**Background**

A radiotherapy physics group studies how treatment beams meet targets that move with breathing. Its treatment rooms are lent by the hour, so the experiment must roll in, run and roll out. It needs a cart-mounted stage that holds a radiation phantom, moves a probe through it, turns the phantom's insert and moves a marker target for the room's breathing monitor. The group and its partners take five a year.

**Goals**

- Hold a cylindrical phantom, 240 mm across, 330 mm long, 175 N. It and its support come out without tools.
- Carry a 1 kg probe from above by its 8 mm stem: 190 mm along the phantom at 30 mm/s, 180 mm across at 25 mm/s, 85 mm in height at 15 mm/s. Its weight may bend the carrier 0.5 mm at most.
- Turn the insert half a turn each way at 30°/s against 2 N m. Its stub is 15 mm across and 10 mm long, with a 5 mm key.
- Move a 0.3 kg marker target independently, 200 mm along the phantom at 30 mm/s.
- Keep its height without power. Descending parts press a hand with 150 N at most.

**Constraints**

- Pass an 800 mm doorway; 1.35 m long at most, with a flat guard panel at least 300 mm square at one end, adjustable in place.
- Phantom axis 0.9 to 1.1 m above the floor.
- The stage lifts off the cart: 35 kg at most, without phantom.
- No metal below or beside the phantom's middle 250 mm.
- Parked, it stands 150 N down on the probe carrier, 150 N down and 100 N level on the guard, 250 N down on a push handle, and 100 N sideways at the top, without damage or tipping.
- 24 V, 60 W for motion; an emergency stop within a standing user's reach.
- A mid-priced instrument: cost matters, but less than access and repair. The maker is a small special-machine shop, with no budget for moulds or dies and one fitter per machine.

## Design

**What moves, and what should not**

The phantom weighs 175 N, the probe 10 N. Moving the phantom under a fixed probe would put the cradle and the insert's drive on the lift as well. I keep the phantom still and move the probe.

A bridge straddling the phantom would be stiff, but its legs and rails would run beside the middle 250 mm, where metal is unwelcome. So everything that moves stands behind the phantom and reaches over it: a lift carries a frame, the frame a cross slide with a deck, and the deck a ram that runs out over the cradle. The marker target has its own slide on the same deck.

The stage is a separate rig that stands on the cart on eight rubber feet, held by four screws. Building it into the cart would be steadier, but then about 84 kg would have to be lifted instead of 27 kg.

**A cradle the beam hardly sees**

The shell is acrylic, 5 mm thick, formed hot to a 240 mm bore. It lies on rubber in two acrylic ribs, 314 mm apart, near the phantom's ends. Strips double its free edges. They are cemented on: the heads of screws would stand 2.2 mm inside the shell, and only about 234 mm would lie down in it. The rear hoop has a 244 mm bore, so that the phantom slides in.

Four M6 hand knobs hold the ribs. A hand gives about 1 N m, which is 1 / (0.2 × 0.006) ≈ 830 N on acrylic. Each cone point therefore enters a steel seat, and a sleeve stops the knob 0.5 mm after it touches. The sleeves also centre the cradle. With the knobs out, it slides forward and lifts away.

**Turning the insert**

The motor gives 1.2 N m, too little directly. A 3:1 toothed belt makes 1.2 × 3 × 0.97 = 3.5 N m at standstill; I rate it at 2.4 N m. A hollow aluminium spindle runs in two 70 × 90 mm thin bearings.

It carries two acrylic discs of 250 mm, the front one with the keyed bore. At 2 N m the key presses with 2 / 0.0075 = 267 N. On the 2 mm that it stands out and at least 5 mm of engaged length that is 27 MPa, against about 100 in compression. The stress at the keyway's sharp corners must be worked out before release.

**A lift that cannot push down**

The moving parts weigh about 10.5 kg, with both payloads 11.8 kg, or 116 N. A ball screw would run back and need a brake. A Tr8 × 2 screw has a lead angle of about 5°, below the friction angle of brass on steel, about 9° greased, so it holds without current. It wastes power: 0.55 × 2π × 0.3 × 0.97 / 0.002 ≈ 500 N at standstill. I rate it at 300 N at 15 mm/s.

The frame only rests on the nut. If a hand is underneath, the nut runs on down and the hand feels the weight, 116 N, not the motor.

One screw on the near side racks the frame. With the deck right across, that is about 48 N × 0.09 m + 68 N × 0.24 m ≈ 21 N m. Two guides, each with carriages 35 mm apart, turn it into 300 N a carriage, against a rating of 2.84 kN. A second screw is not needed.

**Three level slides from one set of parts**

All three use 8 × 2 ball screws, 28 mm steppers and the same flanged bearings. At 30 mm/s a screw turns 15 times a second. At its full 0.7 A the motor's 0.12 N m gives 0.12 × 2π × 0.9 / 0.002 ≈ 340 N at standstill, too much against a hand. The controller therefore gives all three motors a third of that current, which leaves about 340 / 3 ≈ 113 N. I rate the cross slide and ram at 33 N at speed, for loads that are mostly drag. The marker slide turns its motor upright through a bevel gearbox and a belt, which shortens the tail; it keeps 28 N.

Two bearings clamped by lock nuts fix each screw at its driven end. The other end floats 0.5 mm, so heat cannot bow it.

**The ram**

A fixed beam would hang over the cradle's whole length all the time. The ram draws back 215 mm. Its rail travels and its two carriages stay on the deck: they span 82 mm, so 215 + 82 = 297 mm sets the 300 mm rail.

The ram's back is a steel bar, 30 × 6 mm. At full reach the probe hangs 312 mm ahead of the front carriage. Its 10 N bends bar and rail by about 0.2 mm if they act as one, and by 0.7 mm if they slip on each other. I expect about 0.4 mm.

With 150 N on the drawn-in nose, the moment is 150 × 0.154 = 23 N m. The rail ends close by, so I let the bar take it all. Three M3 holes in line leave 21 × 6 mm of it: 23,100 / 126 mm³ = 183 MPa, against 235.

**Cart and guard**

The cart is welded from thin steel tube. Its shelves are 9 mm plywood, as steel ones would lie in a vertical beam. The board alone would sag under the feet, so four 15 mm square tubes run beneath them. Two of these stand under the cradle's ribs, 314 mm apart, and leave the phantom's middle free. Between them 100 N bends the board by 100 × 314³ / (48 × 6000 × 27,500) ≈ 0.4 mm. Half of the 440 N for rig and phantom on one tube gives 14 N m, or 49 MPa.

A push handle of 25 × 1.5 mm tube reaches out 105 mm. At 250 N each leg takes 13 N m, or 21 MPa.

The guard is a 3 mm acrylic sheet on a 4 mm aluminium frame, 340 mm square. Two split clamps hold it on the handle, so it slides and tilts.

**Making five a year**

Nothing repays a mould. Most plates and blocks are milled from 6061, and the portal and most frame bars are sawn slotted profile. Thin steel parts, ballast plates and folded covers are cut by laser, plywood is routed, and acrylic is routed or bent over simple mandrels. The cart's rails are coped in a jig, and the welded frame is powder coated. Motors, screws, rails, bearings, belts, switches, castors and knobs are bought.

**Wires that follow four slides**

The controller sits on the middle shelf and a closed 24 V supply on the bottom one. Two plugs and one earth screw on the far tower, and the four screws in the base, free the rig for lifting. From there each motor has an unbroken lead. The leads hang in loops at the lift and cross slide and arch over the ram; a drag chain would add weight for short travels. The stop button cuts the motor supply, and the lift stays where it is.

**Building and servicing it**

After the cart, the disc drive goes together on its bulkhead; then come the tower walls, base, portal, lift, frame and deck. The rear cross rail is the master. The deck runs from end to end to set the front rail, and only then are the frame's side bars tightened. A hatch reaches the large pulley's set screw.

**Check against the brief**

- Phantom size: met at nominal size. The shell's full 240 mm bore is free, and the rear hoop leaves 4 mm more, but a tight bore would lift the phantom off the disc's axis, so it needs a plus tolerance. Weight: met, 0.2 MPa in the shell against about 5 for lasting load. Length and tool-free removal: met.
- Probe travel: met, with 207, 192 and 87 mm between the end switches against 190, 180 and 85. Speeds: rated as asked, to be tested under load.
- Bending under 1 kg: not shown, to be tested; about 0.4 mm expected against 0.5, but 0.7 if bar and rail slip. The give of carriages, deck and lift has yet to be added; if the sum passes 0.5, the bar must be thicker.
- Insert: ±180° and 2.4 N m, met by rating; 30°/s to be tested, and the stress at the keyway's corners to be worked out.
- Marker target: 212 mm between the end switches, met; 30 mm/s to be tested. It is independent only along the phantom, since it rides with the lift and cross slide. Is that enough for the buyer, or must its slide stand on the fixed rig?
- Height without power: met. Descending force: met, 116 N. The gaps under deck and marker stand still close to 8 and 7 mm, and the cross slide and ram can push about 113 N, so hands stay clear while it runs. Whether that rule will do, or guards must close the gaps, is a question for the buyer. Push and speeds must be tested with the level motors' reduced current.
- Doorway: met, about 675 mm with the castors swung out. Length: met, about 1.21 m.
- Guard: met, 340 mm square. Its top is well below the deck, so it meets door frames first but does not keep hands off the deck.
- Axis height: met, 987 mm. Rig mass: about 27 kg, to be weighed.
- Metal near the phantom: met for upright and level beams. The buyer must say whether slanting ones may cross the cart's steel side rails, 89 mm outside its width and 27 mm below it. The shelves are plywood, and the bearers and the stop button's cable pass clear of its middle 250 mm. The edge strips are cemented, as two rows of screws 26 mm below the axis would shadow a level beam. At the rear, four screw heads on the rib's guide blocks reach in by up to 3 mm, so these screws are nylon. The mains plug lies under the phantom only while the cart is parked.
- 150 N on the parked carrier: met, 183 MPa. At full reach the bar alone would yield near 105 N.
- Push handle: met, 43 MPa against 235 even on one leg, and 38 N m of tipping against 109 from the ballast alone. Guard loads: to be tested; they rest on clamp friction, which must hold 100 × 0.22 = 22 N m. The screws' torque has to be set for it.
- 100 N sideways at the top: met. Loose, the rig would lift at 265 × 0.14 / 0.40 ≈ 93 N, and at about 56 N with the lift up and the deck right across. About 140 N on the deck's tail would lift the front. Four M5 screws therefore hold it to the top shelf. With 100 N on the marker motor's top, two of them share (100 × 0.60 − 265 × 0.14 + 68 × 0.145) / 0.28 ≈ 117 N. They are tightened only lightly: each sleeve stands on 26 mm² of plywood, which gives way at about 26 × 10 = 260 N, and the washer would then squeeze the acrylic base. A wide washer under each sleeve is needed, with the sleeve shorter by its thickness, and isn't in the model yet. On any other stand the rig must be held down too. The screws alone would not be enough: with the castors swung inwards the whole cart would tip at 486 × 0.19 / 1.24 ≈ 74 N. The bottom shelf therefore carries three steel plates, 338 N together and clear of the phantom's middle 250 mm, which makes the cart harder to push. With the lift up and the deck at its near end, a push on the marker motor's top, 1.43 m above the floor, then tips it at (824 × 0.19 − 68 × 0.055) / 1.43 ≈ 107 N, a margin that holds only if weighing confirms the 824 N.
- Motion power: met, 24 V × 2.5 A = 60 W. Stop button: met, 0.9 m above the floor.
- Cost: not costed.

The model that follows has the marker target's slide on the deck, not on the fixed rig. The buyer's answers on it, on the gaps and on slanting beams hold up the release.

design.py (build123d, millimetres) builds the pieces and their assembly, and ends with product, the parts list, where each made piece names the folder of its shop programs. Its other words: bodies: what moves as one, the first standing still; joins: how the copies of a body hold; joints: a tree, each at 0 in the pose drawn; stops: copies that meet at the end of a range; couples: gears, screws, belts and cables; cables: drawn only; order: each copy with the way it comes from, and how far; show: about six seconds of the product at work; carries: the load of its use; yearly: how many are made in a year; spec: the ratings, loads, sizes and flows of such a product; drives: what moves each axis; tools: tool points with their payload; unit: two parts of one bought reducer or screw; tolerances: datums, sizes and fits that matter, by piece. Part 1 of 5:

FILE: design.py
"""Phantom and flat panel positioning stage on its trolley.

Lift, cross slide and ram carry a probe through the phantom that lies in the cradle, and the disc turns the phantom's insert.
The side slide moves the marker stand that the room's breathing monitor watches. The flat panel is a guard, clamped at a set place."""
import math
from collections import defaultdict, namedtuple

from build123d import *


# The rig's zero is the middle of the rear top edge of its base plate; x runs along the cradle.
RIG_Z = 850  # above the floor
SIDES = (-1, 1)  # near, far

# Trolley
CART_X, CART_Y = 222, 18
POST_X, POST_Y, POST_D, POST_WALL, POST_TOP = 455, 237, 32, 1.5, 10
EDGE_W, EDGE_H, EDGE_R, EDGE_RISE, TUBE_WALL = 20, 30, 3, 5, 1.2  # the rails round each shelf
BEARER, BEARER_R, BEARER_XS, SLEEVE_D, SLEEVE_BORE, SHELF_PLAY, SHELF_HOLE = 15, 2, (20, 190, 276, 590), 8, 5.3, 1, 6.1  # no bearer lies under the phantom's middle
SHELF_TOP, SHELF_PITCH, SHELF_T, SHELF_NOTCH, SHELF_BOLTS = -15, 325, 9, 8, (-196, 196)
SHELF_L, SHELF_W = 2 * (POST_X - SHELF_PLAY) - EDGE_W, 2 * (POST_Y - SHELF_PLAY) - EDGE_W
BALLAST_X, BALLAST_L, BALLAST_W, BALLAST_T, BALLAST_PLATES, BALLAST_SQUARE = 125, 330, 370, 12, 3, (170, 300)  # on the bottom shelf, clear of the phantom's middle
PUSH_D, PUSH_W, PUSH_REACH, PUSH_R = 25, 330, 105, 50
CASTOR_H, CASTOR_TRAIL, CASTOR_STEM, WHEEL_D, WHEEL_W = 128, 36, 12, 100, 32
PLUG_D, PLUG_L, PLUG_RIM = 28.8, 24, 4
POST_L = RIG_Z + POST_TOP - CASTOR_H - PLUG_RIM

# Base and cradle
BASE_L, BASE_W, BASE_T, BASE_R, BASE_HOLE = 650, 300, 10, 12, 8.5
FOOT_D, FOOT_H, FOOT_XS, FOOT_Y = 20, 5, BEARER_XS, 108  # each foot stands over a bearer
FOOT_YS = (FOOT_Y, (BASE_W - FOOT_D) / 2, FOOT_Y, FOOT_Y)  # the pair beside the rig's centre of mass stands at the base's edges
HOLD_XS, HOLD_Y = (165, 625), 138  # screws that hold the rig to the top shelf, outside the cradle's way
GRIP_X, GRIP_Y, GRIP_PITCH, GRIP_H, GRIP_W, GRIP_T = 78, 128, 120, 42, 24, 16
LEVEL_AT, LEVEL_D, LEVEL_H = (188, -119), 24, 8
AXIS_Z, SHELL_R, SHELL_T, SHELL_X, SHELL_L, HOOP_L, HOOP_PLAY = 137, 125, 5, 263, 332, 47, 2
SHELL_DROP = 6  # degrees by which the shell's edges lie under its axis
STRIP_X, STRIP_L, STRIP_ARC = 450, 264, 12
RIB_T, RIB_HALF, REAR_RIB_X, FRONT_RIB_X, REAR_RIB_H, FRONT_RIB_H = 10, 125, 276, 590, 95, 124
HORN_HALF, HORN_Z = 140, 78
LINER_T, REAR_LINER_ARC, FRONT_LINER_ARC = 2, 140, 166
SUPPORT_Y, SUPPORT_W, SUPPORT_H, SUPPORT_SCREW_ZS = 112, 25, 46, (12, 34)
ROLL_X, ROLL_Z, ROLL_L, ROLL_D, PEG_D, PEG_L = 459, 29, 102, 35, 12, 24  # the round grips by which the cradle is carried
REAR_SUPPORT_L, FRONT_SUPPORT_L = (abs(x - ROLL_X) - (ROLL_L + RIB_T) / 2 for x in (REAR_RIB_X, FRONT_RIB_X))
KEEL_X, KEEL_L, KEEL_W = 529, 90, 44
KNOB_Z, KNOB_D, KNOB_STUD, KNOB_THREAD, KNOB_POINT, KNOB_SLEEVE = 55, 40, 35, 6, 1.5, (6.4, 10)
SEAT_D, SEAT_H, SEAT_MOUTH, SEAT_SHANK, SEAT_SHANK_L, GLUE_PLAY = 10, 4, 5.5, 5, 10, 0.06  # the knobs' cone points enter steel seats in the ribs
END_STOP_Y, END_STOP_L, END_STOP_W = 85, 25, 30  # the rear rib slides home against two blocks, 3 before the shell would meet the disc
KNOB_SQUEEZE = 0.5  # how far each knob goes on from touching its seat until its sleeve stops it
KNOB_TIP = RIB_HALF + SEAT_H - (SEAT_MOUTH - KNOB_POINT) / 2
BRACKET_Y, BRACKET_L, BRACKET_T, BRACKET_H, BRACKET_PITCH, BRACKET_STEM, BRACKET_FOOT = 142, 28, 16, 76, 16, 16, 18
NUT_PLATE_W, NUT_PLATE_H, NUT_PLATE_T, NUT_PLATE_PITCH = 22, 40, 6, 28
GUIDE_Z, GUIDE_H, GUIDE_W, GUIDE_T, GUIDE_LEAD, GUIDE_PITCH = 64, 62, 24, 7, 3, 42  # blocks that lead the rear rib in between the posts

# Portal; the profiles are of the 20 series with slot 6
CELL, SLOT, SLOT_LIP, SLOT_ROOM, SLOT_SIDE, SLOT_DEEP, SLOT_FLOOR, CORE_D = 20, 6.2, 1.6, 11, 3.7, 6, 5.6, 4.2
PORTAL_H, PORTAL_X, PORTAL_CELLS, PORTAL_NOTCH, PORTAL_NOTCH_R = 367, 256, 4, 160, 6
SCORE_W, SCORE_DEEP = 0.6, 0.3  # the portal top's upper face is closed, with a fine line over each cell
STRAP_X, STRAP_W, STRAP_T, STRAP_Z0, STRAP_Z1, STRAP_SCREW_ZS = 272, 44, 8, 25, 268, (36, 216, 254)
REAR_SLEEVE_L, FRONT_SLEEVE_L = (KNOB_TIP + KNOB_STUD - KNOB_SQUEEZE - face for face in (BASE_W / 2 + STRAP_T, BRACKET_Y + BRACKET_T / 2 + NUT_PLATE_T))
BULKHEAD_X, BULKHEAD_T, BULKHEAD_HALF, BULKHEAD_WAIST, BULKHEAD_FLARE = 201, 15, 138, 262, 300
TOWER_Y, TOWER_T, TOWER_X0, TOWER_HEEL, TOWER_LOW, TOWER_H, MAST_X0, MAST_X1 = 62, 10, 10, 110, 225, 330, 64, 122
TOWER_OUT, TOWER_IN = TOWER_Y + TOWER_T / 2, TOWER_Y - TOWER_T / 2
TOWERS, TOWER_SCREW_XS = ("Tower wall-1", "Far tower wall-1"), (28, 105, 170)
TOWER_SPARES = ((114, 188), (180, 196), (180, 217))
HATCH_OUTLINE, HATCH_T = ((110, 123), (167, 123), (167, 190), (143, 190), (132, 156), (110, 156)), 1.5
HATCH_SCREWS, HATCH_HOLE = ((117, 131), (156, 133), (152, 172)), 18  # the key reaches the large pulley's set screw through the hole
HOOD_X, HOOD_L, HOOD_T, HOOD_R, HOOD_FOOT, HOOD_SKIRT, HOOD_CHEEK_T = 111, 54, 3, 37, 24, 40, 8  # clear hood over the disc belt's window
BELT_WINDOW_AT, BELT_WINDOW, BELT_GATE_X, BELT_GATE = (146, 58), (16, 50), 65, (40, 23)  # ways in the near tower
SOCKET, MOTOR_SOCKET, PLUG_LONG = (16, 19), (28, 32), 1.5  # thread, across the nut's flats; a plug's length in thread diameters
SOCKETS = {"Harness": (180, 45, SOCKET), "Motor": (156, 205, MOTOR_SOCKET)}  # x, z and size, in the far tower
JUNCTION_AT, JUNCTION_SIZE, JUNCTION_HOLE_AT, JUNCTION_HOLE = (166, 166), (64, 34, 25), (150, 168), 24
SMALL_JUNCTION, FRAME_JUNCTION_AT, DECK_JUNCTION_AT = (38, 28, 18), (-160, 322), (-92, -10)
BUNG_AT, BUNG_HOLE, BUNG_D, BUNG_H = (-144, 273), 20, 25, 11  # closes the leg plate's way for the user's leads
JUNCTION_SCREWS, SMALL_JUNCTION_SCREWS = ((-25, 10), (-4, -10)), ((-13.5, -8.5), (13.5, 8.5))

# Disc and its drive
DISC_D, DISC_X, DRIVE_DISC_T, FACE_DISC_T, DISC_PCD = 250, 238, 10, 12, 220
CENTRE_D, CENTRE_FREE, KEY_W, KEYWAY_DEEP = 15, 8, 5, 2.3  # bore with a DIN 6885 keyway for the stub of the phantom's insert
HUB_D, HUB_T, HUB_PCD, SPIGOT_L, SPIGOT_RECESS, DISC_DOWEL_L, DISC_DOWEL_HOLE = 112, 8, 100, 3, 3.5, 24, 4.1
SPINDLE_D, SPINDLE_BORE, SPINDLE_COLLAR, SPINDLE_END, SPINDLE_FLAT, SLIDE_PLAY = 70, 60, 75, 68, 1, 0.04
BEARING_D, BEARING_W, BEARING_RING, REAR_BEARING_X, BEARING_SPAN = 90, 10, 76.5, 167, 30  # 6814
CIRCLIP_GROOVE, CIRCLIP_SLOT, CIRCLIP_T, CIRCLIP_W = 67, 2.65, 2.5, 6.6  # DIN 471 70 x 2.5
HOUSING_D, HOUSING_LIP, HOUSING_BORE, HOUSING_PCD = 112, 4, 85, 101
HOUSING_L = BULKHEAD_X - REAR_BEARING_X + HOUSING_LIP
PULLEY_X, PULLEY_HUB_L, PULLEY_RIM, PULLEY_FACE, SMALL_TEETH, LARGE_TEETH, SMALL_HUB, LARGE_HUB = 136, 7.5, 1.2, 10.3, 30, 90, 18, 82
PULLEY_L = PULLEY_HUB_L + 2 * PULLEY_RIM + PULLEY_FACE
BELT_PITCH, BELT_W, BELT_CENTRES, BELT_CORD = 3, 9, 86.7, 0.38  # HTD 3M, 363 long
DISC_MOTOR_X, DISC_PLATE_T, DISC_PLATE_H = 127, 8, 70
SPACER_D, FLAT_L, SEAT_OVER, SPINDLE_WAIST = 89.8, 6, 0.005, 69.8  # bearing seats are k5
BEARING_RECESS = REAR_BEARING_X + BEARING_SPAN + BEARING_W - BULKHEAD_X + 0.2
SPINDLE_STEPS = [x - PULLEY_X for x in (REAR_BEARING_X + BEARING_SPAN + BEARING_W, DISC_X - HUB_T, DISC_X, DISC_X + SPIGOT_L)]  # collar, hub, spigot, tip
SPINDLE_SEATS = (PULLEY_L, SPINDLE_STEPS[0] - BEARING_SPAN + 1), (SPINDLE_STEPS[0] - BEARING_W - 1, SPINDLE_STEPS[0] - 1)  # with a run-out at the collar
CENTRE_PIN_L = DRIVE_DISC_T + FACE_DISC_T - SPIGOT_RECESS - CENTRE_FREE

# Steppers: side, screw square, pilot
NEMA11, NEMA17, NEMA23 = (28, 23, 22), (42.3, 31, 22), (56.4, 47.14, 38.1)
PILOT_PLAY = 0.05

# Belts of the lift and the side slide, one to one: HTD 3M, 225 and 171 long
FEED_TEETH, FEED_HUB, LIFT_BELT_CENTRES, LIFT_BELT_ANGLE, SIDE_BELT_CENTRES, SHAFT_FLAT = 20, 14, 82.5, 34, 55.5, 0.5
BELT_Z = PULLEY_HUB_L + PULLEY_RIM + (PULLEY_FACE - BELT_W) / 2

# Miniature profile rails with long carriages; the lift has short ones
Rail = namedtuple("Rail", "w h pitch seat top gap block_w block_l steel_l bx by thread")
RAIL9 = Rail(9, 6.5, 20, 3, 10, 2, 20, 39.9, 29.9, 16, 15, 3)
RAIL12 = Rail(12, 8, 25, 3.5, 13, 3, 27, 45.4, 32.4, 20, 20, 3.5)
SHORT12 = RAIL12._replace(block_l=34.7, steel_l=21.7, bx=15)
CHANNEL_W, CHANNEL_H, CHANNEL_T = 38, 14, 2

LIFT, CROSS, LONG, SIDE = (-5, 90), (-55, 145), (-5, 210), (-135, 85)

# Lift
SADDLE_L, SADDLE_W, SADDLE_T, SADDLE_BOLT, SADDLE_PIN, SADDLE_BORE, SADDLE_GRIP = 70, 44, 23, 17.5, 29, 10.5, 17
SADDLE_COVER_T, SADDLE_COVER_SCREWS = 1.5, (-18, 4)
SADDLE_MID = RAIL12.top + SADDLE_T / 2
LEAD_Z, LEAD_NUT_PCD, LEAD_NUT_T, STOP_D, STOP_H = 25, 16, 3.5, 10, 3
NUT_PIN_D, NUT_PIN_L, NUT_PIN_IN = 3, 24, 8
STOP_POST_D, STOP_HEAD_D, STOP_HEAD_T = 5.9, 7.5, 1  # the post bears in the rail's counterbore and takes a stalled motor's thrust
STOP_POST_L = RAIL12.h - RAIL12.seat + STOP_H + STOP_HEAD_T
LIFT_X, LIFT_Z, LIFT_RAIL_Z, LIFT_RAIL_L, LIFT_CHANNEL_L, LIFT_FOOT, LIFT_SCREW_L = 86, 190, 195, 270, 264, 54, 240
LIFT_Y = -TOWER_OUT - CHANNEL_T - LEAD_Z
THRUST_BORE, THRUST_BOLT, THRUST_GRIP, LIFT_PLATE_W, LIFT_PLATE_T, LIFT_SHAFT_L = 16.99, 14, 32, 50, 8, 24  # the motor stands between the towers
LIFT_MOTOR_Y = LIFT_Y + LIFT_BELT_CENTRES * math.cos(math.radians(LIFT_BELT_ANGLE))
FLAG_T, FLAG_L, FLAG_W, FLAG_TONGUE, FLAG_SENSOR_Y = 1.5, 50, 16, 8, 28.5  # steel flags pass their switches at 1 and trip them 4 before the stops

# Lifting frame
FRAME_HALF, FRAME_TOP, SIDE_T, SIDE_X0, SIDE_LOW, SIDE_LEG_X, SIDE_FOOT = 200, 367, 6, -108, 278, 14, 183
FRAME_IN = FRAME_HALF - SIDE_T
LEG_T, LEG_X = 8, LIFT_X - SADDLE_W / 2
LEG_OUTLINE = ((-83, 139), (-108, 139), (-130, 172), (-178, 172), (-FRAME_IN, 186), (-FRAME_IN, FRAME_TOP - CELL), (-83, FRAME_TOP - CELL))
LEG_SPARES = ((-174, 181), (-122, 197))
WALL_X, WALL_T, WALL_H, WALL_BAND, WALL_ARCH = -85, 12, 87, 30, (-106, 136)  # the rear wall's front face; it is cut away between the bearings
BAR_X, FRONT_RAIL_X, CROSS_RAIL_L, CROSS_CARRIAGE_YS = 120, 126, 380, (-77, 22)
CROSS_Y, CROSS_Z, PILLAR_L, PILLAR_SQUARE, CROSS_PLATE, CROSS_PLATE_T = -113, 304, 20, 36, 45, 4
FORK_L, FORK_OVER, FORK_UNDER, FORK_GAP, FORK_BOLTS = 58, 50, 16, 21, (17, 41)  # the cross bracket, about its screw
DOG_D, DOG_L, DOG_Z = 8, 20, 353  # trips the cross switches

# Level screw axes: long, cross and side slide share blocks, bearings, collars and buffers
SCREW_D, SCREW_LEAD, SCREW_Z, JOURNAL_D, JOURNAL_L, DRIVE_END_D, LOCK_NUT_H = 8, 2, 19.5, 6, 26, 5, 3
END_FLOAT = 0.5  # each far bearing slides in its block
BLOCK_L, BLOCK_W, BLOCK_H, BLOCK_BOLT, BLOCK_GRIP, SIDE_BLOCK_W, SIDE_BLOCK_BOLT = 14, 33, 31, 12, 29, 24, 7.5
SMALL_BEARING_D, SMALL_BEARING_W, SMALL_BEARING_RING, SMALL_FLANGE_D, SMALL_FLANGE_T = 17, 6, 9.6, 19, 1.2  # F606
COLLAR_D, COLLAR_BORE, COLLAR_L, BUFFER_W, BUFFER_H, BUFFER_T = 8.5, 6.1, 3, 28, 23, 3
NUT_BLOCK_L, NUT_BLOCK_W, NUT_BLOCK_H, NECK_W, NECK_H, NECK_BOLT, CARRIAGE_SHIFT = 45, 26, 19, 7, 4, 17, -2.5
NUT_D, NUT_L, NUT_FLANGE_D, NUT_FLANGE_T, NUT_FLATS, NUT_PCD = 14, 12, 27, 4, 18, 21
NUT_WAY, NUT_SEAT_D, NUT_SEAT_L = 9, 14.2, 12.5
NUT_HOLES = [(NUT_PCD / 2 * math.cos(math.radians(a)), NUT_PCD / 2 * math.sin(math.radians(a))) for a in (30, 150, 210, 330)]
BUFFER_OUT = BUFFER_T - SMALL_FLANGE_T
NUT_GAP = BUFFER_OUT + 3 + NUT_FLANGE_T  # from the screw's shoulder to the nut block's face at the stop
BLOCK_END = SMALL_FLANGE_T + BLOCK_L
INNER_SPACER_L = BLOCK_END + SMALL_FLANGE_T - 2 * SMALL_BEARING_W
SWITCH_HEAD, TARGET_T, FEED_PULLEY_Z = 11, 1, JOURNAL_L + 1
TABLE_Z = RAIL9.top + NUT_BLOCK_H + NECK_H
COUPLING_D, COUPLING_L, MOTOR_SHAFT_L = 16, 20, 20

# Deck and what stands on it
DECK_T, DECK_R = 8, 5.5
DECK_Z = FRAME_TOP + RAIL12.top + DECK_T
DECK_OUTLINE = ((-125, -100), (152, -100), (152, -58), (266, -58), (266, 24), (140, 24), (140, 115), (-222, 115), (-222, 76), (-241, 76), (-241, -35), (-125, -35))
DECK_WINDOWS = ((-59, 70, 48, 42), (31, 64, 42, 48))
TONGUE_AT, TONGUE_L, TONGUE_W, TONGUE_T = (-12, 58), 42, 58, 6  # the step that stiffens the web between the windows
HANGER_T, HANGER_FOOT, HANGER_REACH, HANGER_BOLTS = 8, 40, 42, (2, 34)  # about the cross nut
DECK_SPARES = ((106, -88), (106, -70))

# Long slide: a ram that runs out over the cradle. The table holds the nut and stands still
LONG_X, LONG_Y, RAM_W, RAM_T, RAM_TAIL, RAM_NOSE = 254, -45, 30, 6, -299, 165  # lengths along the ram count from its screw's shoulder
LONG_RAIL_X, LONG_RAIL_L, LONG_CARRIAGE_XS, RAM_TARGET_AT = -133, 300, (-51, -9), (-293, 10)
RAM_SWITCH_L, RAM_SWITCH_W, RAM_SWITCH_H, RAM_TARGET_T = 16, 8, 4.7, 4.5  # flat switches see the thick target, but not the steel bar above it
RAM_SWITCH_HEAD, RAM_SWITCH_TAIL, RAM_SWITCH_SEAT = 7, 5, 3  # sensing spot and cable end, from the screw, and the wall under its head
CASE_L, CASE_H, CASE_WINDOW_AT, CASE_WINDOW, CASE_LIP, GREASE_X = 55, 35.5, (24, -2), (42, 11), 2, 8  # coupling housing
COVER_L, COVER_T, COVER_H, COVER_SLOT, COVER_PITCH = 266, 2, 32, 9, 80
TABLE_L, TABLE_NEAR, TABLE_FAR, TABLE_T, SKIRT_T, SKIRT_H, SKIRT_PITCH = 64, 18, 19.5, 6, 3, 30, 24
CHEEK_T, CHEEK_LOW, CHEEK_TAIL, CHEEK_SCREW_XS = 6, 24, -250, (-238, -180, -122, -50, -14, 22)  # the table's far cheek runs on as the deck's rib
LOCK_X, LOCK_THREAD, LOCK_L, LOCK_D, LOCK_T, LOCK_PAD, LOCK_PAD_T = -18, 4, 20, 26, 6, (9, 14), 1.5  # the thumb wheel pinches the cover on a pad, for transport
NOSE_L, NOSE_H, ENCODER_L, NOSE_PLATE_L, NOSE_PLATE_W, NOSE_PLATE_T, NOSE_PLATE_Y, NOSE_SCREWS = 24, 34, 18, 74, 26, 3, -3.5, (14, 16)
HOLDER_L, HOLDER_H, HOLDER_GRIP, PROBE_D, PROBE_WALL, PROBE_SCREW_L = 63, 12, 6.5, 8, 11, 16  # the bore takes a probe's 8 mm stem

# Side slide: the upright motor turns its screw through a bevel gearbox and a belt
SIDE_X, SIDE_Y, SIDE_RAIL_L, SIDE_TABLE_L, SIDE_TABLE_NEAR, SIDE_TABLE_FAR, SIDE_TARGET_Y = -182.5, 101, 284, 60, 19, 16, 15
HANDWHEEL_X, HANDWHEEL_D, HANDWHEEL_T, HANDWHEEL_HUB_D, HANDWHEEL_HUB_L = 30, 26, 12, 14, 10
GEARBOX, GEARBOX_TOP, GEARBOX_BOLTS, GEARBOX_HUB_L, GEARBOX_PULLEY, MITRE_R = 29, 12.5, 22, 9, 15.5, 7
BRIDGE_X, UPRIGHT_T, UPRIGHT_W, UPRIGHT_H, UPRIGHT_SPAN, UPRIGHT_BOLT, MOTOR_PLATE_T = -9.5, 10, 56, 42, 63, 19, 6  # the bridge's middle, from the motor

# Marker stand, on an arm from the side table; places count from the middle of its top plate's underside
STAND_AT, STAND_L, STAND_W, STAND_FOOT_T, STAND_TOP_T = (175, 156, 415), 74, 78, 6, 8
BODY_H, BODY_INSET, BODY_WALL, BODY_CUT, BODY_BOLTS = 30, 2, 11, 14, ((-12, -31.5), (29.5, 14), (-24, 31.5))
ARM_W, ARM_T, ARM_BOLTS, PALM, PALM_BOLTS = 14, 8, (-13, 22), (18, 10), ((6, -16), (-22, 0))
FIN_Y, FIN_L, FIN_TOP, FIN_H, FIN_T = 20, 66, 42, 60, 8
MARKER_D, MARKER_STUD, BODY_MARKERS, FIN_MARKERS = 7, 5, ((-30, -21), (0, -24), (30, -15)), ((16, 16), (-12, 52))

# Flat panel: a dark sheet on a light frame
PANEL_X, PANEL_Y, PANEL_W, PANEL_H, PANEL_TOP, PANEL_T, PANEL_FRAME_T, PANEL_EDGE = -394, 45, 340, 340, 198, 3, 4, 2
PANEL_BORDER, PANEL_WEB, CLAMP_PITCH, CLAMP_T, CLAMP_H, CLAMP_CAP, CLAMP_GAP, CLAMP_BOLT = 20, 90, 50, 20, 60, 20, 1, 21
PUSH_X, PUSH_Z = CART_X - POST_X - EDGE_W / 2 - PUSH_REACH, SHELF_TOP + EDGE_RISE - EDGE_H / 2

# Control box on the middle shelf and its supply on the bottom shelf
BOX_X, BOX_Y, BOX_TURN, BOX_L, BOX_W, BOX_IN, BOX_T, BOX_PILLARS = 143, -12, 7, 190, 220, 65, 1.5, (168, 196)
BOARD_Y, BOARD_L, BOARD_W, BOARD_T, BOARD_RISE, BOARD_HOLES = -10, 170, 110, 1.6, 12, (160, 100)
TRAY_L, TRAY_H = BOX_L - 4 * BOX_T, BOX_IN + BOX_T - 0.5
BOARD_PLUGS = {"J1": (0, -36), "J2": (-75.5, 40), "J3": (-24, 44), "J4": (58, 42), "USB": (66, -55)}
GLAND_Z, GLAND_PLAY, GLAND_L, GLAND, LARGE_GLAND = 50, 0.3, 15, (16, 19), (20, 24)  # thread, across flats
BOX_GLANDS = (("Cable gland", 0, -1), ("Harness gland", BOARD_PLUGS["J3"][0], 1), ("Cable gland", BOARD_PLUGS["J4"][0], 1), ("Cable gland", -60, 1))  # supply, motors, signals, stop
GLAND_HOLES = {"Cable gland": GLAND[0] + GLAND_PLAY, "Harness gland": LARGE_GLAND[0] + GLAND_PLAY}
VENT_XS, VENT = [*range(-66, -17, 8), *range(18, 35, 8)], (5, 16)
USB_AT, USB_WINDOW, USB_SCREWS, USB_DEEP, USB_SHELL, USB_SPRING, USB_GRIP = (60, GLAND_Z), (15, 14), 29, 20, (8, 7.3, 9), 0.04, (12, 11, 28)  # USB type B
HOST_PLUG_AT, HOST_PLUG = (470, -185), (32, 16, 8)
ADAPTER_AT, ADAPTER = (-88, -75), (72, 170, 35)
MAINS_PLUG_AT, MAINS_PLUG_TURN, MAINS_D, MAINS_L, MAINS_NECK, MAINS_NOSE = (328, -133), 40, 42, 52, (24, 46), (30, 16)

# Emergency stop, outside the near top rail, where it is seen and struck from above
STATION_AT, STATION, STATION_WALL, STATION_BASE_H, STATION_H, STATION_HOLES, STATION_ENTRY_Z = (624, -270), 68, 2.5, 27, 53, (54, 40), 15
STOP_PLATE_W, STOP_PLATE_T, STOP_PLATE_LAP, STOP_BUTTON_D = 70, 3, 18, 22

# Cables
SWITCH_CABLE, ENCODER_CABLE, MOTOR_CABLE, LINK, TRUNK, HARNESS, MOTOR_HARNESS, CABLE_BEND = 2.4, 3.2, 4, 4.5, 5.5, 7.5, 10, 3.4
LIFT_BUNDLE_D, CROSS_BUNDLE_D, BUNDLE_BEND = 12.7, 10, 20  # where each lead lies in the two bundles
LIFT_BUNDLE = {"switches": (0, 3.4), "cross": (-4, 0.4), "long": (4, 0.4), "side": (0, -1.4), "cross encoder": (-2.8, -3.8), "long encoder": (2.8, -3.8)}
CROSS_BUNDLE = {"switches": (0, 2.6), "long": (2.6, -0.8), "side": (-2.6, -0.8), "long encoder": (0, -3.3)}
HANK_AT, HANK_L, HANK_W, TIE_D, TIE_W = (-36, -130), 152, 39, 23, 2.5
LEAD_SOCKET, LEAD_SOCKET_Z = (14, 4, 7), -5  # the keyed socket on each motor
CLIP_REACH, CLIP_W, CLIP_T, TAG_L, TAG_T, EARTH_STUD_AT = 13, 10, 1.2, 16, 0.8, (17, 18)
CABLE_HOLE, BULKHEAD_HOLE_AT, DECK_HOLE_AT, TOWER_EARTH_AT = 14, (25, 222), (-122, 30), (160, 115)

LONG_END = BLOCK_END + CASE_L - MOTOR_SHAFT_L - 2  # from each screw's shoulder to the tip of its drive end
CROSS_FACE = FRAME_HALF + PILLAR_L + CROSS_PLATE_T + CROSS_Y
CROSS_END = CROSS_FACE - MOTOR_SHAFT_L - 2
PULLEY_END = FEED_PULLEY_Z + PULLEY_L

# Metric screws: pitch, clearance hole, counterbore, cap head, button head, key
Metric = namedtuple("Metric", "pitch clear sink cap button key")
METRIC = {2.5: Metric(0.45, 2.9, 5, 4.5, 4.7, 2), 3: Metric(0.5, 3.4, 6, 5.5, 5.7, 2.5), 4: Metric(0.7, 4.5, 8, 7, 7.6, 3),
          5: Metric(0.8, 5.5, 10, 8.5, 9.5, 4), 6: Metric(1, 6.6, 11, 10, 10.5, 5)}
WASHERS = {"Washer M4": (4.3, 9, 0.8), "Washer M5": (5.3, 10, 1), "Large washer": (5.3, 15, 1), "Spring washer": (4.3, 7, 0.5), "Earth lock washer": (4.3, 8, 0.5)}
DOWEL_D, DOWEL_L = 4, 16

X, Y, Z = Vector(1, 0, 0), Vector(0, 1, 0), Vector(0, 0, 1)
RIG = Pos(0, 0, RIG_Z)
ON = (Align.CENTER, Align.CENTER, Align.MIN)
UNDER = (Align.CENTER, Align.CENTER, Align.MAX)

# ---------------------------------------------------------------- Layout: where each copy stands, and the hole series that join them

Drilling = namedtuple("Drilling", "kind at way d depth pilot")  # in the piece's coordinates; kind: clear, sink, tap or ream
PLACES, HOLES, SERIES, BODY, JOINS = defaultdict(list), defaultdict(dict), defaultdict(list), {}, []


def rig(x=0, y=0, z=0):
    return RIG * Pos(x, y, z)


def frame(origin, x, z):
    return Plane(origin, x_dir=x, z_dir=z).location


def turned(at, way):
    return (at * Pos(way)).position - at.position


def grid(a, b, z=0):
    return [(i * a / 2, j * b / 2, z) for i in SIDES for j in SIDES]


def circle(pcd, count, z=0, start=45):
    return [(pcd / 2 * math.cos(a), pcd / 2 * math.sin(a), z) for a in (math.radians(start + 360 * k / count) for k in range(count))]


def row(count, pitch):
    return [(k - (count - 1) / 2) * pitch for k in range(count)]


def rail_holes(rail, length):
    return row(int((length - 10) // rail.pitch) + 1, rail.pitch)


def thread_length(travel, housing=NUT_BLOCK_L):
    return travel[1] - travel[0] + NUT_GAP + housing + BUFFER_OUT


def place(piece, body, at):
    """Sets one more copy of a piece on a body, and gives its name."""
    PLACES[piece].append(at)
    copy = f"{piece}-{len(PLACES[piece])}"
    BODY[copy] = body
    return copy


def where(copy):
    piece, _, number = copy.rpartition("-")
    return PLACES[piece][int(number) - 1]


def hole(copy, kind, mouth, d, depth, pilot=0):
    """Enters a hole that runs down from the location mouth in the table of that copy's piece."""
    local = where(copy).inverse() * mouth
    at, way = (tuple(round(v, 4) + 0 for v in vector) for vector in (local.position, turned(local, -Z)))
    table = HOLES[copy.rpartition("-")[0]]
    if (kind, at, way) not in table or table[kind, at, way].depth < depth:
        table[kind, at, way] = Drilling(kind, at, way, d, depth, pilot)


def seats(at, points, up):
    return [at * Plane(point, z_dir=up).location for point in points]


def fix(series, screw, at, points, up, through, into, grip, sunk=False, wall=0, washer=None, nut=None, slot=None, bore=None):
    """A hole series with its screws. Their heads bear on points and face up; they pass the copies through and, after grip, enter the copy into:
    by a blind thread, a thread through wall, a nut, or a hammer nut in a slot that runs along slot."""
    d, length = (float(v) for v in screw.rpartition("M")[2].split("x"))
    size, body, shim = METRIC[d], BODY[into or through[0]], WASHERS[washer][2] if washer else 0
    for point, seat in zip(points, seats(at, points, up)):
        head, way = seat * Pos(0, 0, shim), turned(seat, Z)
        if washer:
            SERIES[series + " washers"].append((place(washer, body, seat), way))
        SERIES[series].append((place(screw, body, head), way))
        for copy in through:
            hole(copy, "clear", seat * Pos(0, 0, 0.5), bore or size.clear, grip + 1)
        if sunk:
            hole(through[0], "sink", seat * Pos(0, 0, 40), size.sink, 40)
        if nut:
            SERIES[series + " nuts"].append((place(nut, body, seat * Pos(0, 0, -grip) * Rot(180, 0, 0)), -way))
        elif slot:
            SERIES[series + " slot nuts"].append((place("Hammer nut", body, at * frame(point, slot, up) * Pos(0, 0, -grip - SLOT_LIP)), turned(at, slot)))
        else:
            depth = wall or length - grip - shim + 1
            hole(into, "tap", seat * Pos(0, 0, -grip), d, depth, 0 if wall else depth + 3 * size.pitch)


def pin(series, at, points, up, through, into, grip):
    """Dowels, half in each piece, or flush with a thinner first piece; the holes are reamed through the first."""
    deep = max(DOWEL_L / 2, DOWEL_L - grip)
    for seat in seats(at, points, up):
        SERIES[series].append((place("Dowel", BODY[into], seat * Pos(0, 0, -grip - deep)), turned(seat, Z)))
        hole(through, "ream", seat, DOWEL_D, grip)
        hole(into, "ream", seat * Pos(0, 0, -grip), DOWEL_D, deep + 0.5, deep + 2)
        JOINS.append([SERIES[series][-1][0], into, "press"])


def add_sensor(series, at, into, wall=0):
    # Side-sensing on the lift, top-sensing elsewhere; both are drawn as one piece
    fix(series, "Cap screw M3x12", at, [(0, 0, 5)], Z, [place("Proximity switch", BODY[into], at)], into, 5, wall=wall)


def add_rail(series, piece, rail, length, at, into, channel=None, wall=0, stops=(), screw="Cap screw M3x10"):
    """A profile rail with a screw in every hole; those at stops carry a post with a rubber ring that ends the travel."""
    copy, under, packing = place(piece, BODY[into], at), [channel] if channel else [], CHANNEL_T if channel else 0
    plain = [(x, 0, rail.seat) for x in rail_holes(rail, length) if x not in stops]
    fix(series, screw, at, plain, Z, [copy, *under], into, rail.seat + packing, wall=wall)
    for x in stops:
        place("Stop buffer", BODY[into], at * Pos(x, 0, rail.h))
        post = place("Stop post", BODY[into], at * Pos(x, 0, rail.seat))
        fix(series + " stops", "Button screw M3x20", at, [(x, 0, rail.seat + STOP_POST_L)], Z, [post, copy, *under], into, rail.seat + STOP_POST_L + packing, wall=wall)


def add_saddle(name, at, body, flag=True):
    """Two carriages under a saddle; x of at runs up the rail, z away from it."""
    saddle, top = place("Saddle", body, at), at * frame((SADDLE_L / 2, 0, LEAD_Z), Y, X)
    hole(saddle, "clear", top, SADDLE_BORE, SADDLE_L)
    for end in SIDES:
        spot = at * Pos(end * (SADDLE_L - SHORT12.block_l) / 2, 0, 0)
        fix(f"{name} saddle", "Cap screw M3x20", spot, grid(SHORT12.bx, SHORT12.by, RAIL12.top + SADDLE_GRIP), Z, [saddle], place("Lift carriage", body, spot), SADDLE_GRIP, sunk=True)
    face = at * Pos(0, 0, RAIL12.top + SADDLE_T)
    fix(f"{name} saddle cover", "Button screw M3x6", face, [(x, 0, SADDLE_COVER_T) for x in SADDLE_COVER_SCREWS], Z, [place("Saddle cover", body, face)], saddle, SADDLE_COVER_T,
        wall=RAIL12.top + SADDLE_T - LEAD_Z - SADDLE_BORE / 2 + 0.5)
    if flag:
        side = at * frame((0, SADDLE_W / 2, SADDLE_MID), X, Y)
        fix(f"{name} flag", "Button screw M5x10", side, [(s * SADDLE_BOLT, 0, FLAG_T) for s in SIDES], Z, [place("Sensor flag", body, side)], saddle, FLAG_T)
    return saddle


def saddle_stops(travel, offset):
    return [offset + t + s * (SADDLE_L + STOP_D) / 2 for s, t in zip(SIDES, travel)]


def add_fixed_end(axis, fixed, rotor):
    """The two bearings that hold a screw both ways; z of axis points from its shoulder to its driven end."""
    outer_face = BLOCK_END + SMALL_FLANGE_T
    for spot in (axis, axis * Pos(0, 0, outer_face) * Rot(180, 0, 0)):
        place("Screw bearing outer ring", fixed, spot)
        place("Screw bearing inner ring", rotor, spot)
    place("Inner spacer", rotor, axis * Pos(0, 0, SMALL_BEARING_W))  # lapped until the pair has no play
    for z in (-COLLAR_L, outer_face):
        place("Collar", rotor, axis * Pos(0, 0, z))
    for k in range(2):  # the first nut clamps collars, inner rings and spacer, the second locks it
        place("Lock nut", rotor, axis * Pos(0, 0, outer_face + COLLAR_L + k * LOCK_NUT_H))


def add_screw_axis(name, at, travel, holder, into, wall, blocks=("Bearing block",) * 2, buffer="Buffer", housing=("Nut block", NUT_BLOCK_L), hanging=False):
    """Ball screw, nut, the nut's housing on the body holder, and both bearing blocks. x of at points to the driven end from the screw's shoulder,
    where the travel begins. Gives the housing's place."""
    fixed, rotor, length = BODY[into], f"{name} screw", thread_length(travel, housing[1])
    axis = at * frame((0, 0, SCREW_Z), Y, X)
    shaft = place(f"{name.capitalize()} ball screw", rotor, axis)
    for piece, x, face in zip(blocks, (SMALL_FLANGE_T, -length - BLOCK_END), (-BUFFER_OUT, -length - SMALL_FLANGE_T)):
        block, foot, series = place(piece, fixed, axis * Pos(0, 0, x)), at * Pos(x + BLOCK_L / 2, 0, 0), f"{name} blocks"
        JOINS.append([place(buffer, fixed, axis * Pos(0, 0, face)), block, "glue"])
        if piece == "Cross bracket":
            fix(series, "Cap screw M4x50", foot, [(0, -y, 2 * SCREW_Z) for y in FORK_BOLTS], Z, [block], into, 2 * SCREW_Z, wall=wall)
        elif piece == "Side block":
            fix(series, "Button screw M3x16", foot, [(0, s * SIDE_BLOCK_BOLT, -wall) for s in SIDES], -Z, [into], block, wall)
        else:
            fix(series, "Cap screw M3x35", foot, [(0, s * BLOCK_BOLT, BLOCK_GRIP) for s in SIDES], Z, [block], into, BLOCK_GRIP, sunk=True, wall=wall)
    add_fixed_end(axis, fixed, rotor)
    far = axis * Pos(0, 0, END_FLOAT - length)
    place("Collar", rotor, far)
    place("Screw bearing outer ring", fixed, far * Rot(180, 0, 0))
    JOINS.append([place("Screw bearing inner ring", rotor, far * Rot(180, 0, 0)), shaft, "press"])  # the far inner ring alone is pressed on; all other rings slide into place
    spot = at * Pos(travel[0] - NUT_GAP - housing[1] / 2, 0, SCREW_Z) * Rot(180 * hanging, 0, 0) * Pos(0, 0, -SCREW_Z)
    face = spot * frame((housing[1] / 2, 0, SCREW_Z), Y, X)
    fix(f"{name} nut", "Cap screw M3x10", face, [(*p, NUT_FLANGE_T) for p in NUT_HOLES], Z, [place("Ball nut", holder, face)], place(housing[0], holder, spot), NUT_FLANGE_T)
    return spot


def add_set_screw(series, body, at):
    """A set screw along x of at, on the flat of a 5 mm shaft; it goes in with thread lock."""
    spot = at * frame((DRIVE_END_D / 2 - SHAFT_FLAT + 4, 0, 0), Y, X)
    SERIES[series].append((place("Set screw M3x4", body, spot), turned(spot, Z)))


def add_pulley(body, at):
    place("Feed pulley", body, at)
    add_set_screw(f"{body} pulley", body, at * Pos(0, 0, PULLEY_HUB_L / 2))


# Trolley: a welded frame with bolted shelves
CART = rig(CART_X, CART_Y)
for sy in SIDES:
    for sx in SIDES:
        foot = Pos(CART_X + sx * POST_X, CART_Y + sy * POST_Y, CASTOR_H)
        post = place("Trolley post", "ground", foot * Pos(0, 0, PLUG_RIM))
        JOINS += [[place("Castor plug", "ground", foot), post, "weld"], [place("Post cap", "ground", foot * Pos(0, 0, PLUG_RIM + POST_L)), post, "press"]]
        place("Castor head", "ground", foot)
        place("Castor fork", f"fork {post[-1]}", foot)
        place("Castor wheel", f"wheel {post[-1]}", foot)
for level in range(3):
    top = CART * Pos(0, 0, SHELF_TOP - level * SHELF_PITCH)
    shelf, middle = place("Shelf", "ground", top), EDGE_RISE - EDGE_H / 2
    for k, s in enumerate(SIDES):
        long_edge = place("Long edge tube", "ground", top * Pos(0, s * POST_Y, middle))
        end_edge = place("End edge tube", "ground", top * Pos(s * POST_X, 0, middle) * Rot(0, 0, 90 * s))
        JOINS += [[long_edge, f"Trolley post-{2 * k + n}", "weld"] for n in (1, 2)] + [[end_edge, f"Trolley post-{k + n}", "weld"] for n in (1, 3)]
        if level == 0:
            JOINS.append([place("Push handle", "ground", top * Pos(s * (POST_X + EDGE_W / 2), 0, middle) * Rot(0, 0, 90 - 90 * s)), end_edge, "weld"])
    for x in BEARER_XS:
        bearer = place("Shelf bearer", "ground", top * Pos(x - CART_X, 0, -SHELF_T - BEARER / 2) * Rot(0, 0, 90))
        JOINS += [[bearer, f"Long edge tube-{2 * level + n}", "weld"] for n in (1, 2)]
        fix("shelves", "Button screw M5x30", top, [(x - CART_X, y, 0) for y in SHELF_BOLTS], Z, [shelf, bearer], None, SHELF_T + BEARER, nut="Flange nut", bore=SHELF_HOLE)

# Ballast against tipping; the three shelves are drilled alike
top = CART * Pos(BALLAST_X - CART_X, 0, SHELF_TOP - 2 * SHELF_PITCH)
plates = [place("Ballast plate", "ground", top * Pos(0, 0, k * BALLAST_T)) for k in range(BALLAST_PLATES)]
fix("ballast", "Cap screw M4x50", top, grid(*BALLAST_SQUARE, BALLAST_PLATES * BALLAST_T), Z, [*plates, "Shelf-3"], None, BALLAST_PLATES * BALLAST_T + SHELF_T, nut="Nut M4")

# Base plate with feet, handles and level; four screws hold the rig to the top shelf, and without them it lifts off
place("Base plate", "ground", RIG)
for x, y in zip(FOOT_XS, FOOT_YS):
    for s in SIDES:
        pad = place("Rubber foot", "ground", rig(x, s * y, -BASE_T))
        JOINS += [[pad, "Base plate-1", "glue"], [pad, "Shelf-1", "rests"]]
JOINS += [[place("Level", "ground", rig(*LEVEL_AT)), "Base plate-1", "glue"], [place("Keel pad", "ground", rig(KEEL_X)), "Base plate-1", "glue"]]
place("Level vial", "ground", rig(*LEVEL_AT))
for x in HOLD_XS:  # the sleeves stand on the shelf, so the base is held but not squeezed
    for y in (-HOLD_Y, HOLD_Y):
        SERIES["hold-downs sleeves"].append((place("Hold-down sleeve", "ground", rig(x, y, SHELF_TOP)), Z))
        hole("Base plate-1", "clear", rig(x, y, 0.5), BASE_HOLE, BASE_T + 1)
    fix("hold-downs", "Cap screw M5x35", RIG, [(x, -HOLD_Y, 0), (x, HOLD_Y, 0)], Z, ["Shelf-1"], None, SHELF_T - SHELF_TOP, washer="Large washer", nut="Flange nut")


def from_below(copy, points):
    """Screws up through the base; steel sleeves take their pull, so the acrylic is held but not squeezed."""
    fix("base", "Button screw M5x20", rig(z=-BASE_T), [(*p, 0) for p in points], -Z, ["Base plate-1"], copy, BASE_T, washer="Large washer", bore=BASE_HOLE)
    SERIES["base sleeves"] += [(place("Base sleeve", "ground", rig(*p, -BASE_T)), -Z) for p in points]


# Portal, bulkhead and towers
place("Portal top", "ground", RIG * frame((PORTAL_X, BASE_W / 2, PORTAL_H - CELL / 2), X, -Y))
place("Bulkhead", "ground", rig(BULKHEAD_X))
from_below("Bulkhead-1", [(BULKHEAD_X + BULKHEAD_T / 2, y) for y in row(2, 80)])
fix("bulkhead", "Cap screw M5x20", rig(BULKHEAD_X, 0, PORTAL_H - CELL / 2), [(0, y, 0) for y in row(4, 76)], -X, ["Bulkhead-1"], "Portal top-1", BULKHEAD_T, slot=Y)
for s in SIDES:
    y, cores = s * (BASE_W - CELL) / 2, [REAR_RIB_X + x for x in row(2, CELL)]
    post = place("Portal post", "ground", rig(REAR_RIB_X, y))
    from_below(post, [(x, y) for x in cores])
    fix("portal top", "Cap screw M5x25", RIG, [(x, y, PORTAL_H - SLOT_DEEP) for x in cores], Z, ["Portal top-1"], post, CELL - SLOT_DEEP, sunk=True)
    for x in cores:
        JOINS.append([place("Profile cap", "ground", RIG * frame((x, s * BASE_W / 2, PORTAL_H - CELL / 2), X, Y * s)), "Portal top-1", "press"])
    strap, face = place("Post strap", "ground", rig(STRAP_X, s * (BASE_W + STRAP_T) / 2)), s * (BASE_W / 2 + STRAP_T)
    fix("straps", "Button screw M5x14", RIG, [(cores[0], face, z) for z in STRAP_SCREW_ZS], Y * s, [strap], post, STRAP_T, washer="Washer M5", slot=Z)
    bracket = place("Corner bracket", "ground", rig(FRONT_RIB_X, s * BRACKET_Y) * Rot(0, 0, 90 + 90 * s))
    from_below(bracket, [(FRONT_RIB_X + x, y) for x in row(2, BRACKET_PITCH)])
    for end, x in (("Rear", REAR_RIB_X), ("Front", FRONT_RIB_X)):
        tip, knob = RIG * frame((x, s * KNOB_TIP, KNOB_Z), X, Y * s), f"knob {len(PLACES['Knob stud']) + 1}"
        for piece in ("Knob stud", "Knob grip", "Knob cap"):
            place(piece, knob, tip)
        # All four knobs seat on sleeves, which centre the cradle and limit the squeeze on the acrylic
        SERIES["knob sleeves"].append((place(f"{end} knob sleeve", knob, tip * Pos(0, 0, KNOB_STUD) * Rot(180, 0, 0)), Y * s))
    hole(strap, "tap", RIG * frame((REAR_RIB_X, face, KNOB_Z), X, Y * s), KNOB_THREAD, STRAP_T)
    hole(post, "clear", RIG * frame((REAR_RIB_X, s * BASE_W / 2, KNOB_Z), X, Y * s), METRIC[KNOB_THREAD].clear, CELL)
    outside = RIG * frame((FRONT_RIB_X, s * (BRACKET_Y + BRACKET_T / 2), KNOB_Z), X, Y * s)
    nut_plate = place("Nut plate", "ground", outside)
    fix("nut plates", "Button screw M4x16", outside, [(0, z, NUT_PLATE_T) for z in row(2, NUT_PLATE_PITCH)], Z, [nut_plate], bracket, NUT_PLATE_T, wall=BRACKET_T)
    hole(nut_plate, "tap", outside * Pos(0, 0, NUT_PLATE_T), KNOB_THREAD, NUT_PLATE_T)
    hole(bracket, "clear", outside, METRIC[KNOB_THREAD].clear, BRACKET_T)
    ahead = RIG * frame((REAR_RIB_X + CELL, y, GUIDE_Z), X, Z * s)
    fix("rib guides", "Nylon bolt M5x12", ahead, [(GUIDE_T, 0, z) for z in row(2, GUIDE_PITCH)], X, [place("Rib guide", "ground", ahead)], post, GUIDE_T, slot=Z * s)
    from_below(place("Bridge handle", "ground", rig(GRIP_X, s * GRIP_Y)), [(GRIP_X + x, s * GRIP_Y) for x in row(2, GRIP_PITCH)])
    tower, front = place("Tower wall" if s < 0 else "Far tower wall", "ground", rig(0, s * TOWER_Y)), rig(BULKHEAD_X + BULKHEAD_T, s * TOWER_Y)
    from_below(tower, [(x, s * TOWER_Y) for x in TOWER_SCREW_XS])
    fix("towers", "Cap screw M5x25", front, [(0, 0, z) for z in (30, 115, 200)], X, ["Bulkhead-1"], tower, BULKHEAD_T)
    pin("tower dowels", front, [(0, 0, z) for z in (70, 160)], X, "Bulkhead-1", tower, BULKHEAD_T)

# Cradle: it stands on the base against its stops, held by the four knobs in its seats
place("Cradle shell", "ground", rig(SHELL_X, 0, AXIS_Z))
JOINS.append([place("Cradle hoop", "ground", rig(SHELL_X, 0, AXIS_Z)), "Cradle shell-1", "glue"])
for end, x in (("Rear", REAR_RIB_X), ("Front", FRONT_RIB_X)):
    rib, liner = place(f"{end} rib", "ground", rig(x - RIB_T / 2)), place(f"{end} liner", "ground", rig(x - RIB_T / 2, 0, AXIS_Z))
    JOINS += [[liner, rib, "glue"], ["Cradle shell-1", liner, "glue"], [rib, "Base plate-1", "rests"]]
    for s in SIDES:
        edge = RIG * frame((x, s * RIB_HALF, KNOB_Z), X, Y * s)
        hole(rib, "ream", edge, SEAT_SHANK, SEAT_SHANK_L + 0.5, SEAT_SHANK_L + 2)
        JOINS.append([place("Knob seat", "ground", edge), rib, "glue"])
for s in SIDES:
    JOINS.append([place("Cradle stop", "ground", rig(REAR_RIB_X - RIB_T / 2, s * END_STOP_Y)), "Base plate-1", "glue"])
    roll = place("Grip roll", "ground", RIG * frame((ROLL_X, s * SUPPORT_Y, ROLL_Z), Y, X))
    for end, x, way in (("Rear", REAR_RIB_X, -1), ("Front", FRONT_RIB_X, 1)):
        spot = RIG * frame((ROLL_X + way * ROLL_L / 2, s * SUPPORT_Y, SUPPORT_H / 2), X * way, Z)
        support = place(f"{end} support", "ground", spot)
        hole(support, "ream", spot * frame((0, 0, ROLL_Z - SUPPORT_H / 2), Y, -X), PEG_D, PEG_L + 0.5, PEG_L + 2)
        JOINS.append([roll, support, "glue"])
        fix("ribs", "Button screw M4x20", rig(x + way * RIB_T / 2, s * SUPPORT_Y), [(0, 0, z) for z in SUPPORT_SCREW_ZS], X * way, [f"{end} rib-1"], support, RIB_T)
    spot = rig(STRIP_X, 0, AXIS_Z) * Rot(s * (90 - SHELL_DROP - STRIP_ARC / 2), 0, 0)
    JOINS.append([place("Edge strip", "ground", spot), "Cradle shell-1", "glue"])


# Disc drive; the pulleys' set screws bear on flats and go in with thread lock
def on_spindle(x, drop=0):
    return RIG * frame((x, 0, AXIS_Z - drop), Y, X)


place("Spindle", "disc", on_spindle(PULLEY_X))
place("Spindle housing", "ground", on_spindle(BULKHEAD_X))
place("Bearing spacer", "ground", on_spindle(REAR_BEARING_X + BEARING_W))
JOINS.append([place("Circlip", "disc", on_spindle(REAR_BEARING_X - CIRCLIP_T)), "Spindle-1", "snap"])
for x in (REAR_BEARING_X + BEARING_SPAN, REAR_BEARING_X):
    place("Spindle bearing outer ring", "ground", on_spindle(x))
    JOINS.append([place("Spindle bearing inner ring", "disc", on_spindle(x)), "Spindle-1", "press"])
fix("housing", "Cap screw M4x50", on_spindle(BULKHEAD_X - HOUSING_L), circle(HOUSING_PCD, 4), -Z, ["Spindle housing-1"], "Bulkhead-1", HOUSING_L, wall=BULKHEAD_T)
place("Drive disc", "disc", on_spindle(DISC_X))
place("Face disc", "disc", on_spindle(DISC_X + DRIVE_DISC_T))
fix("drive disc", "Cap screw M4x12", on_spindle(DISC_X + 5), circle(HUB_PCD, 4), Z, ["Drive disc-1"], "Spindle-1", 5, sunk=True, wall=HUB_T, washer="Spring washer")
fix("face disc", "Button screw M4x16", on_spindle(DISC_X), circle(DISC_PCD, 4), -Z, ["Drive disc-1"], "Face disc-1", DRIVE_DISC_T)
# The spigot centres the drive disc, the pin the face disc, and one dowel clocks both to the spindle's home flag
JOINS += [[place("Centre pin", "disc", on_spindle(DISC_X + SPIGOT_RECESS)), "Drive disc-1", "glue"],
          [place("Disc dowel", "disc", on_spindle(DISC_X - HUB_T, HUB_PCD / 2)), "Spindle-1", "press"]]
hole("Spindle-1", "ream", on_spindle(DISC_X, HUB_PCD / 2), DOWEL_D, HUB_T)
hole("Drive disc-1", "clear", on_spindle(DISC_X + DRIVE_DISC_T, HUB_PCD / 2), DISC_DOWEL_HOLE, DRIVE_DISC_T)
hole("Face disc-1", "sink", on_spindle(DISC_X + DRIVE_DISC_T, HUB_PCD / 2) * Rot(180, 0, 0), DISC_DOWEL_HOLE, DISC_DOWEL_L - HUB_T - DRIVE_DISC_T + 1)
fix("home flag", "Cap screw M4x6", on_spindle(DISC_X - HUB_T), [(0, HUB_PCD / 2, 0)], -Z, [], "Spindle-1", 0, wall=HUB_T, washer="Washer M4")  # its head passes the switch at 1.2
add_sensor("disc switch", RIG * frame((BULKHEAD_X + BULKHEAD_T, 0, AXIS_Z + HUB_PCD / 2 + SWITCH_HEAD), -Z, X), "Bulkhead-1")
place("Disc motor plate", "ground", on_spindle(DISC_MOTOR_X, BELT_CENTRES))
place("Disc motor", "ground", on_spindle(DISC_MOTOR_X, BELT_CENTRES) * Rot(0, 0, -90))
place("Disc motor shaft", "disc rotor", on_spindle(DISC_MOTOR_X, BELT_CENTRES))
fix("disc motor", "Cap screw M4x12", where("Disc motor-1"), grid(NEMA23[1], NEMA23[1], -5), -Z, ["Disc motor-1"], "Disc motor plate-1", 5, wall=DISC_PLATE_T)

for k, s in enumerate(SIDES, 1):
    fix("disc plate", "Cap screw M4x20", where("Disc motor plate-1"), [(s * TOWER_OUT, y, DISC_PLATE_T / 2) for y in row(2, 44)], X * s, [TOWERS[k - 1]], "Disc motor plate-1", TOWER_T)
for size, body, drop in (("Large", "disc", 0), ("Small", "disc rotor", BELT_CENTRES)):
    place(f"{size} pulley", body, on_spindle(PULLEY_X, drop))
place("Set screw M4x8", "disc", rig(PULLEY_X + PULLEY_HUB_L / 2, SPINDLE_END / 2 - SPINDLE_FLAT + 8, AXIS_Z) * Rot(-90, 0, 0))
place("Set screw M3x4", "disc rotor", rig(PULLEY_X + PULLEY_HUB_L / 2, 6.35 / 2 - 0.5 + 4, AXIS_Z - BELT_CENTRES) * Rot(-90, 0, 0))
place("Toothed belt", "ground", on_spindle(PULLEY_X + BELT_Z))

# Hatch and belt hood on the near tower
hatch, hood = RIG * frame((0, -TOWER_OUT, 0), X, -Y), rig(HOOD_X, -TOWER_OUT, HOOD_FOOT + HOOD_SKIRT)
fix("hatch", "Button screw M4x8", hatch, [(*p, HATCH_T) for p in HATCH_SCREWS], Z, [place("Tower hatch", "ground", hatch)], "Tower wall-1", HATCH_T, wall=TOWER_T)
place("Belt hood", "ground", hood)
for x in row(2, HOOD_L - HOOD_CHEEK_T):
    spot = hood * Pos(HOOD_L / 2 + x, 0, 0)
    cheek = place("Hood cheek", "ground", spot)
    fix("hood cheeks", "Button screw M4x20", spot, [(0, TOWER_T, z) for z in row(2, 40)], Y, ["Tower wall-1"], cheek, TOWER_T)
    fix("hood", "Button screw M3x10", spot, [(0, -HOOD_R - HOOD_T, 8 - HOOD_SKIRT)], -Y, ["Belt hood-1"], cheek, HOOD_T)

# Sockets and junction box on the far tower, where the harnesses unplug
for name, (x, z, size) in SOCKETS.items():
    spot = RIG * frame((x, TOWER_OUT, z), X, Y)
    SERIES["sockets"].append((place(f"{name} socket", "ground", spot), Y))
    SERIES["sockets nuts"].append((place("Socket nut" if size == SOCKET else "Motor socket nut", "ground", spot), -Y))
    SERIES["plugs"].append((place(f"{name} plug", "ground", spot), Y))
junction = RIG * frame((JUNCTION_AT[0], TOWER_OUT, JUNCTION_AT[1]), -X, Y)
fix("tower junction", "Cap screw M4x30", junction, [(*p, JUNCTION_SIZE[2] - 4) for p in JUNCTION_SCREWS], Z, [place("Tower junction box", "ground", junction)], "Far tower wall-1",
    JUNCTION_SIZE[2] - 4, wall=TOWER_T)

# Lift, with the frame that it carries
place("Rear wall", "frame", rig(WALL_X, 0, FRAME_TOP))
place("Rail bar", "frame", rig(BAR_X, 0, FRAME_TOP))
place("Front beam", "frame", RIG * frame((BAR_X + 1.5 * CELL, FRAME_HALF, FRAME_TOP - CELL / 2), X, -Y))
for k, (s, name) in enumerate(zip(SIDES, ("near", "far")), 1):
    guide, tower = RIG * frame((LIFT_X, s * (TOWER_OUT + CHANNEL_T), LIFT_Z), Z, Y * s), TOWERS[k - 1]
    middle = guide * Pos(LIFT_RAIL_Z - LIFT_Z, 0, 0)
    channel = place("Lift channel", "ground", middle * Pos(0, 0, -CHANNEL_T))
    add_rail(f"{name} rail", "Lift rail", RAIL12, LIFT_RAIL_L, middle, tower, channel, TOWER_T, saddle_stops(LIFT, LIFT_Z - LIFT_RAIL_Z), "Cap screw M3x12")
    saddle = add_saddle(name, guide, "frame", flag=s > 0)
    leg = place("Leg plate", "frame", rig(LEG_X - LEG_T / 2) * Rot(0, 0, 90 + 90 * s))
    back = rig(LEG_X - LEG_T, s * (TOWER_OUT + CHANNEL_T + SADDLE_MID), LIFT_Z)
    fix("legs", "Cap screw M5x16", back, [(0, 0, n * SADDLE_BOLT) for n in SIDES], -X, [leg], saddle, LEG_T)
    pin("leg dowels", back, [(0, 0, n * SADDLE_PIN) for n in SIDES], -X, leg, saddle, LEG_T)
    bar_y, bar_z = s * (FRAME_IN - CELL / 2), FRAME_TOP - CELL / 2
    bar = place("Side bar", "frame", RIG * frame((WALL_X, bar_y, bar_z), Y, X))
    plate, outside = place("Side plate", "frame", rig(0, s * (FRAME_HALF - SIDE_T / 2))), rig(0, s * FRAME_HALF)
    fix("side bars", "Button screw M5x12", outside, [(x, 0, bar_z) for x in (-62, 52)], Y * s, [plate], bar, SIDE_T, washer="Washer M5", slot=X)
    fix("side plates", "Cap screw M4x16", outside, [(LEG_X - LEG_T / 2, 0, z) for z in (197, 265, 335)], Y * s, [plate], leg, SIDE_T)
    fix("rear wall", "Cap screw M4x16", outside, [(WALL_X - WALL_T / 2, 0, z) for z in (304, 332, 346)], Y * s, [plate], "Rear wall-1", SIDE_T)
    pin("side plate dowels", outside, [(LEG_X - LEG_T / 2, 0, z) for z in (220, 318)], Y * s, plate, leg, SIDE_T)
    pin("rear wall dowels", outside, [(WALL_X - WALL_T / 2, 0, z) for z in (289, 357)], Y * s, plate, "Rear wall-1", SIDE_T)
    fix("front beam", "Cap screw M5x45", RIG, [(BAR_X + 2 * CELL - SLOT_DEEP, bar_y, bar_z)], X, ["Front beam-1", "Rail bar-1"], bar, 2 * CELL - SLOT_DEEP, sunk=True)
    JOINS.append([place("Profile cap", "frame", RIG * frame((BAR_X + 1.5 * CELL, s * FRAME_HALF, bar_z), X, Y * s)), "Front beam-1", "press"])
for t in LIFT:
    add_sensor("lift switches", guide * Pos(t - 11, FLAG_SENSOR_Y, -CHANNEL_T), "Far tower wall-1", wall=TOWER_T)
# The frame only rests on the lift's nut, which slides on two pins. The motor cannot pull it down on a hand: the nut runs off the pins
# and idles, and the frame can be raised by hand
under = where("Saddle-1") * frame((-SADDLE_L / 2, 0, LEAD_Z), Y, -X)
JOINS.append(["Saddle-1", place("Lead nut", "frame", under), "rests"])
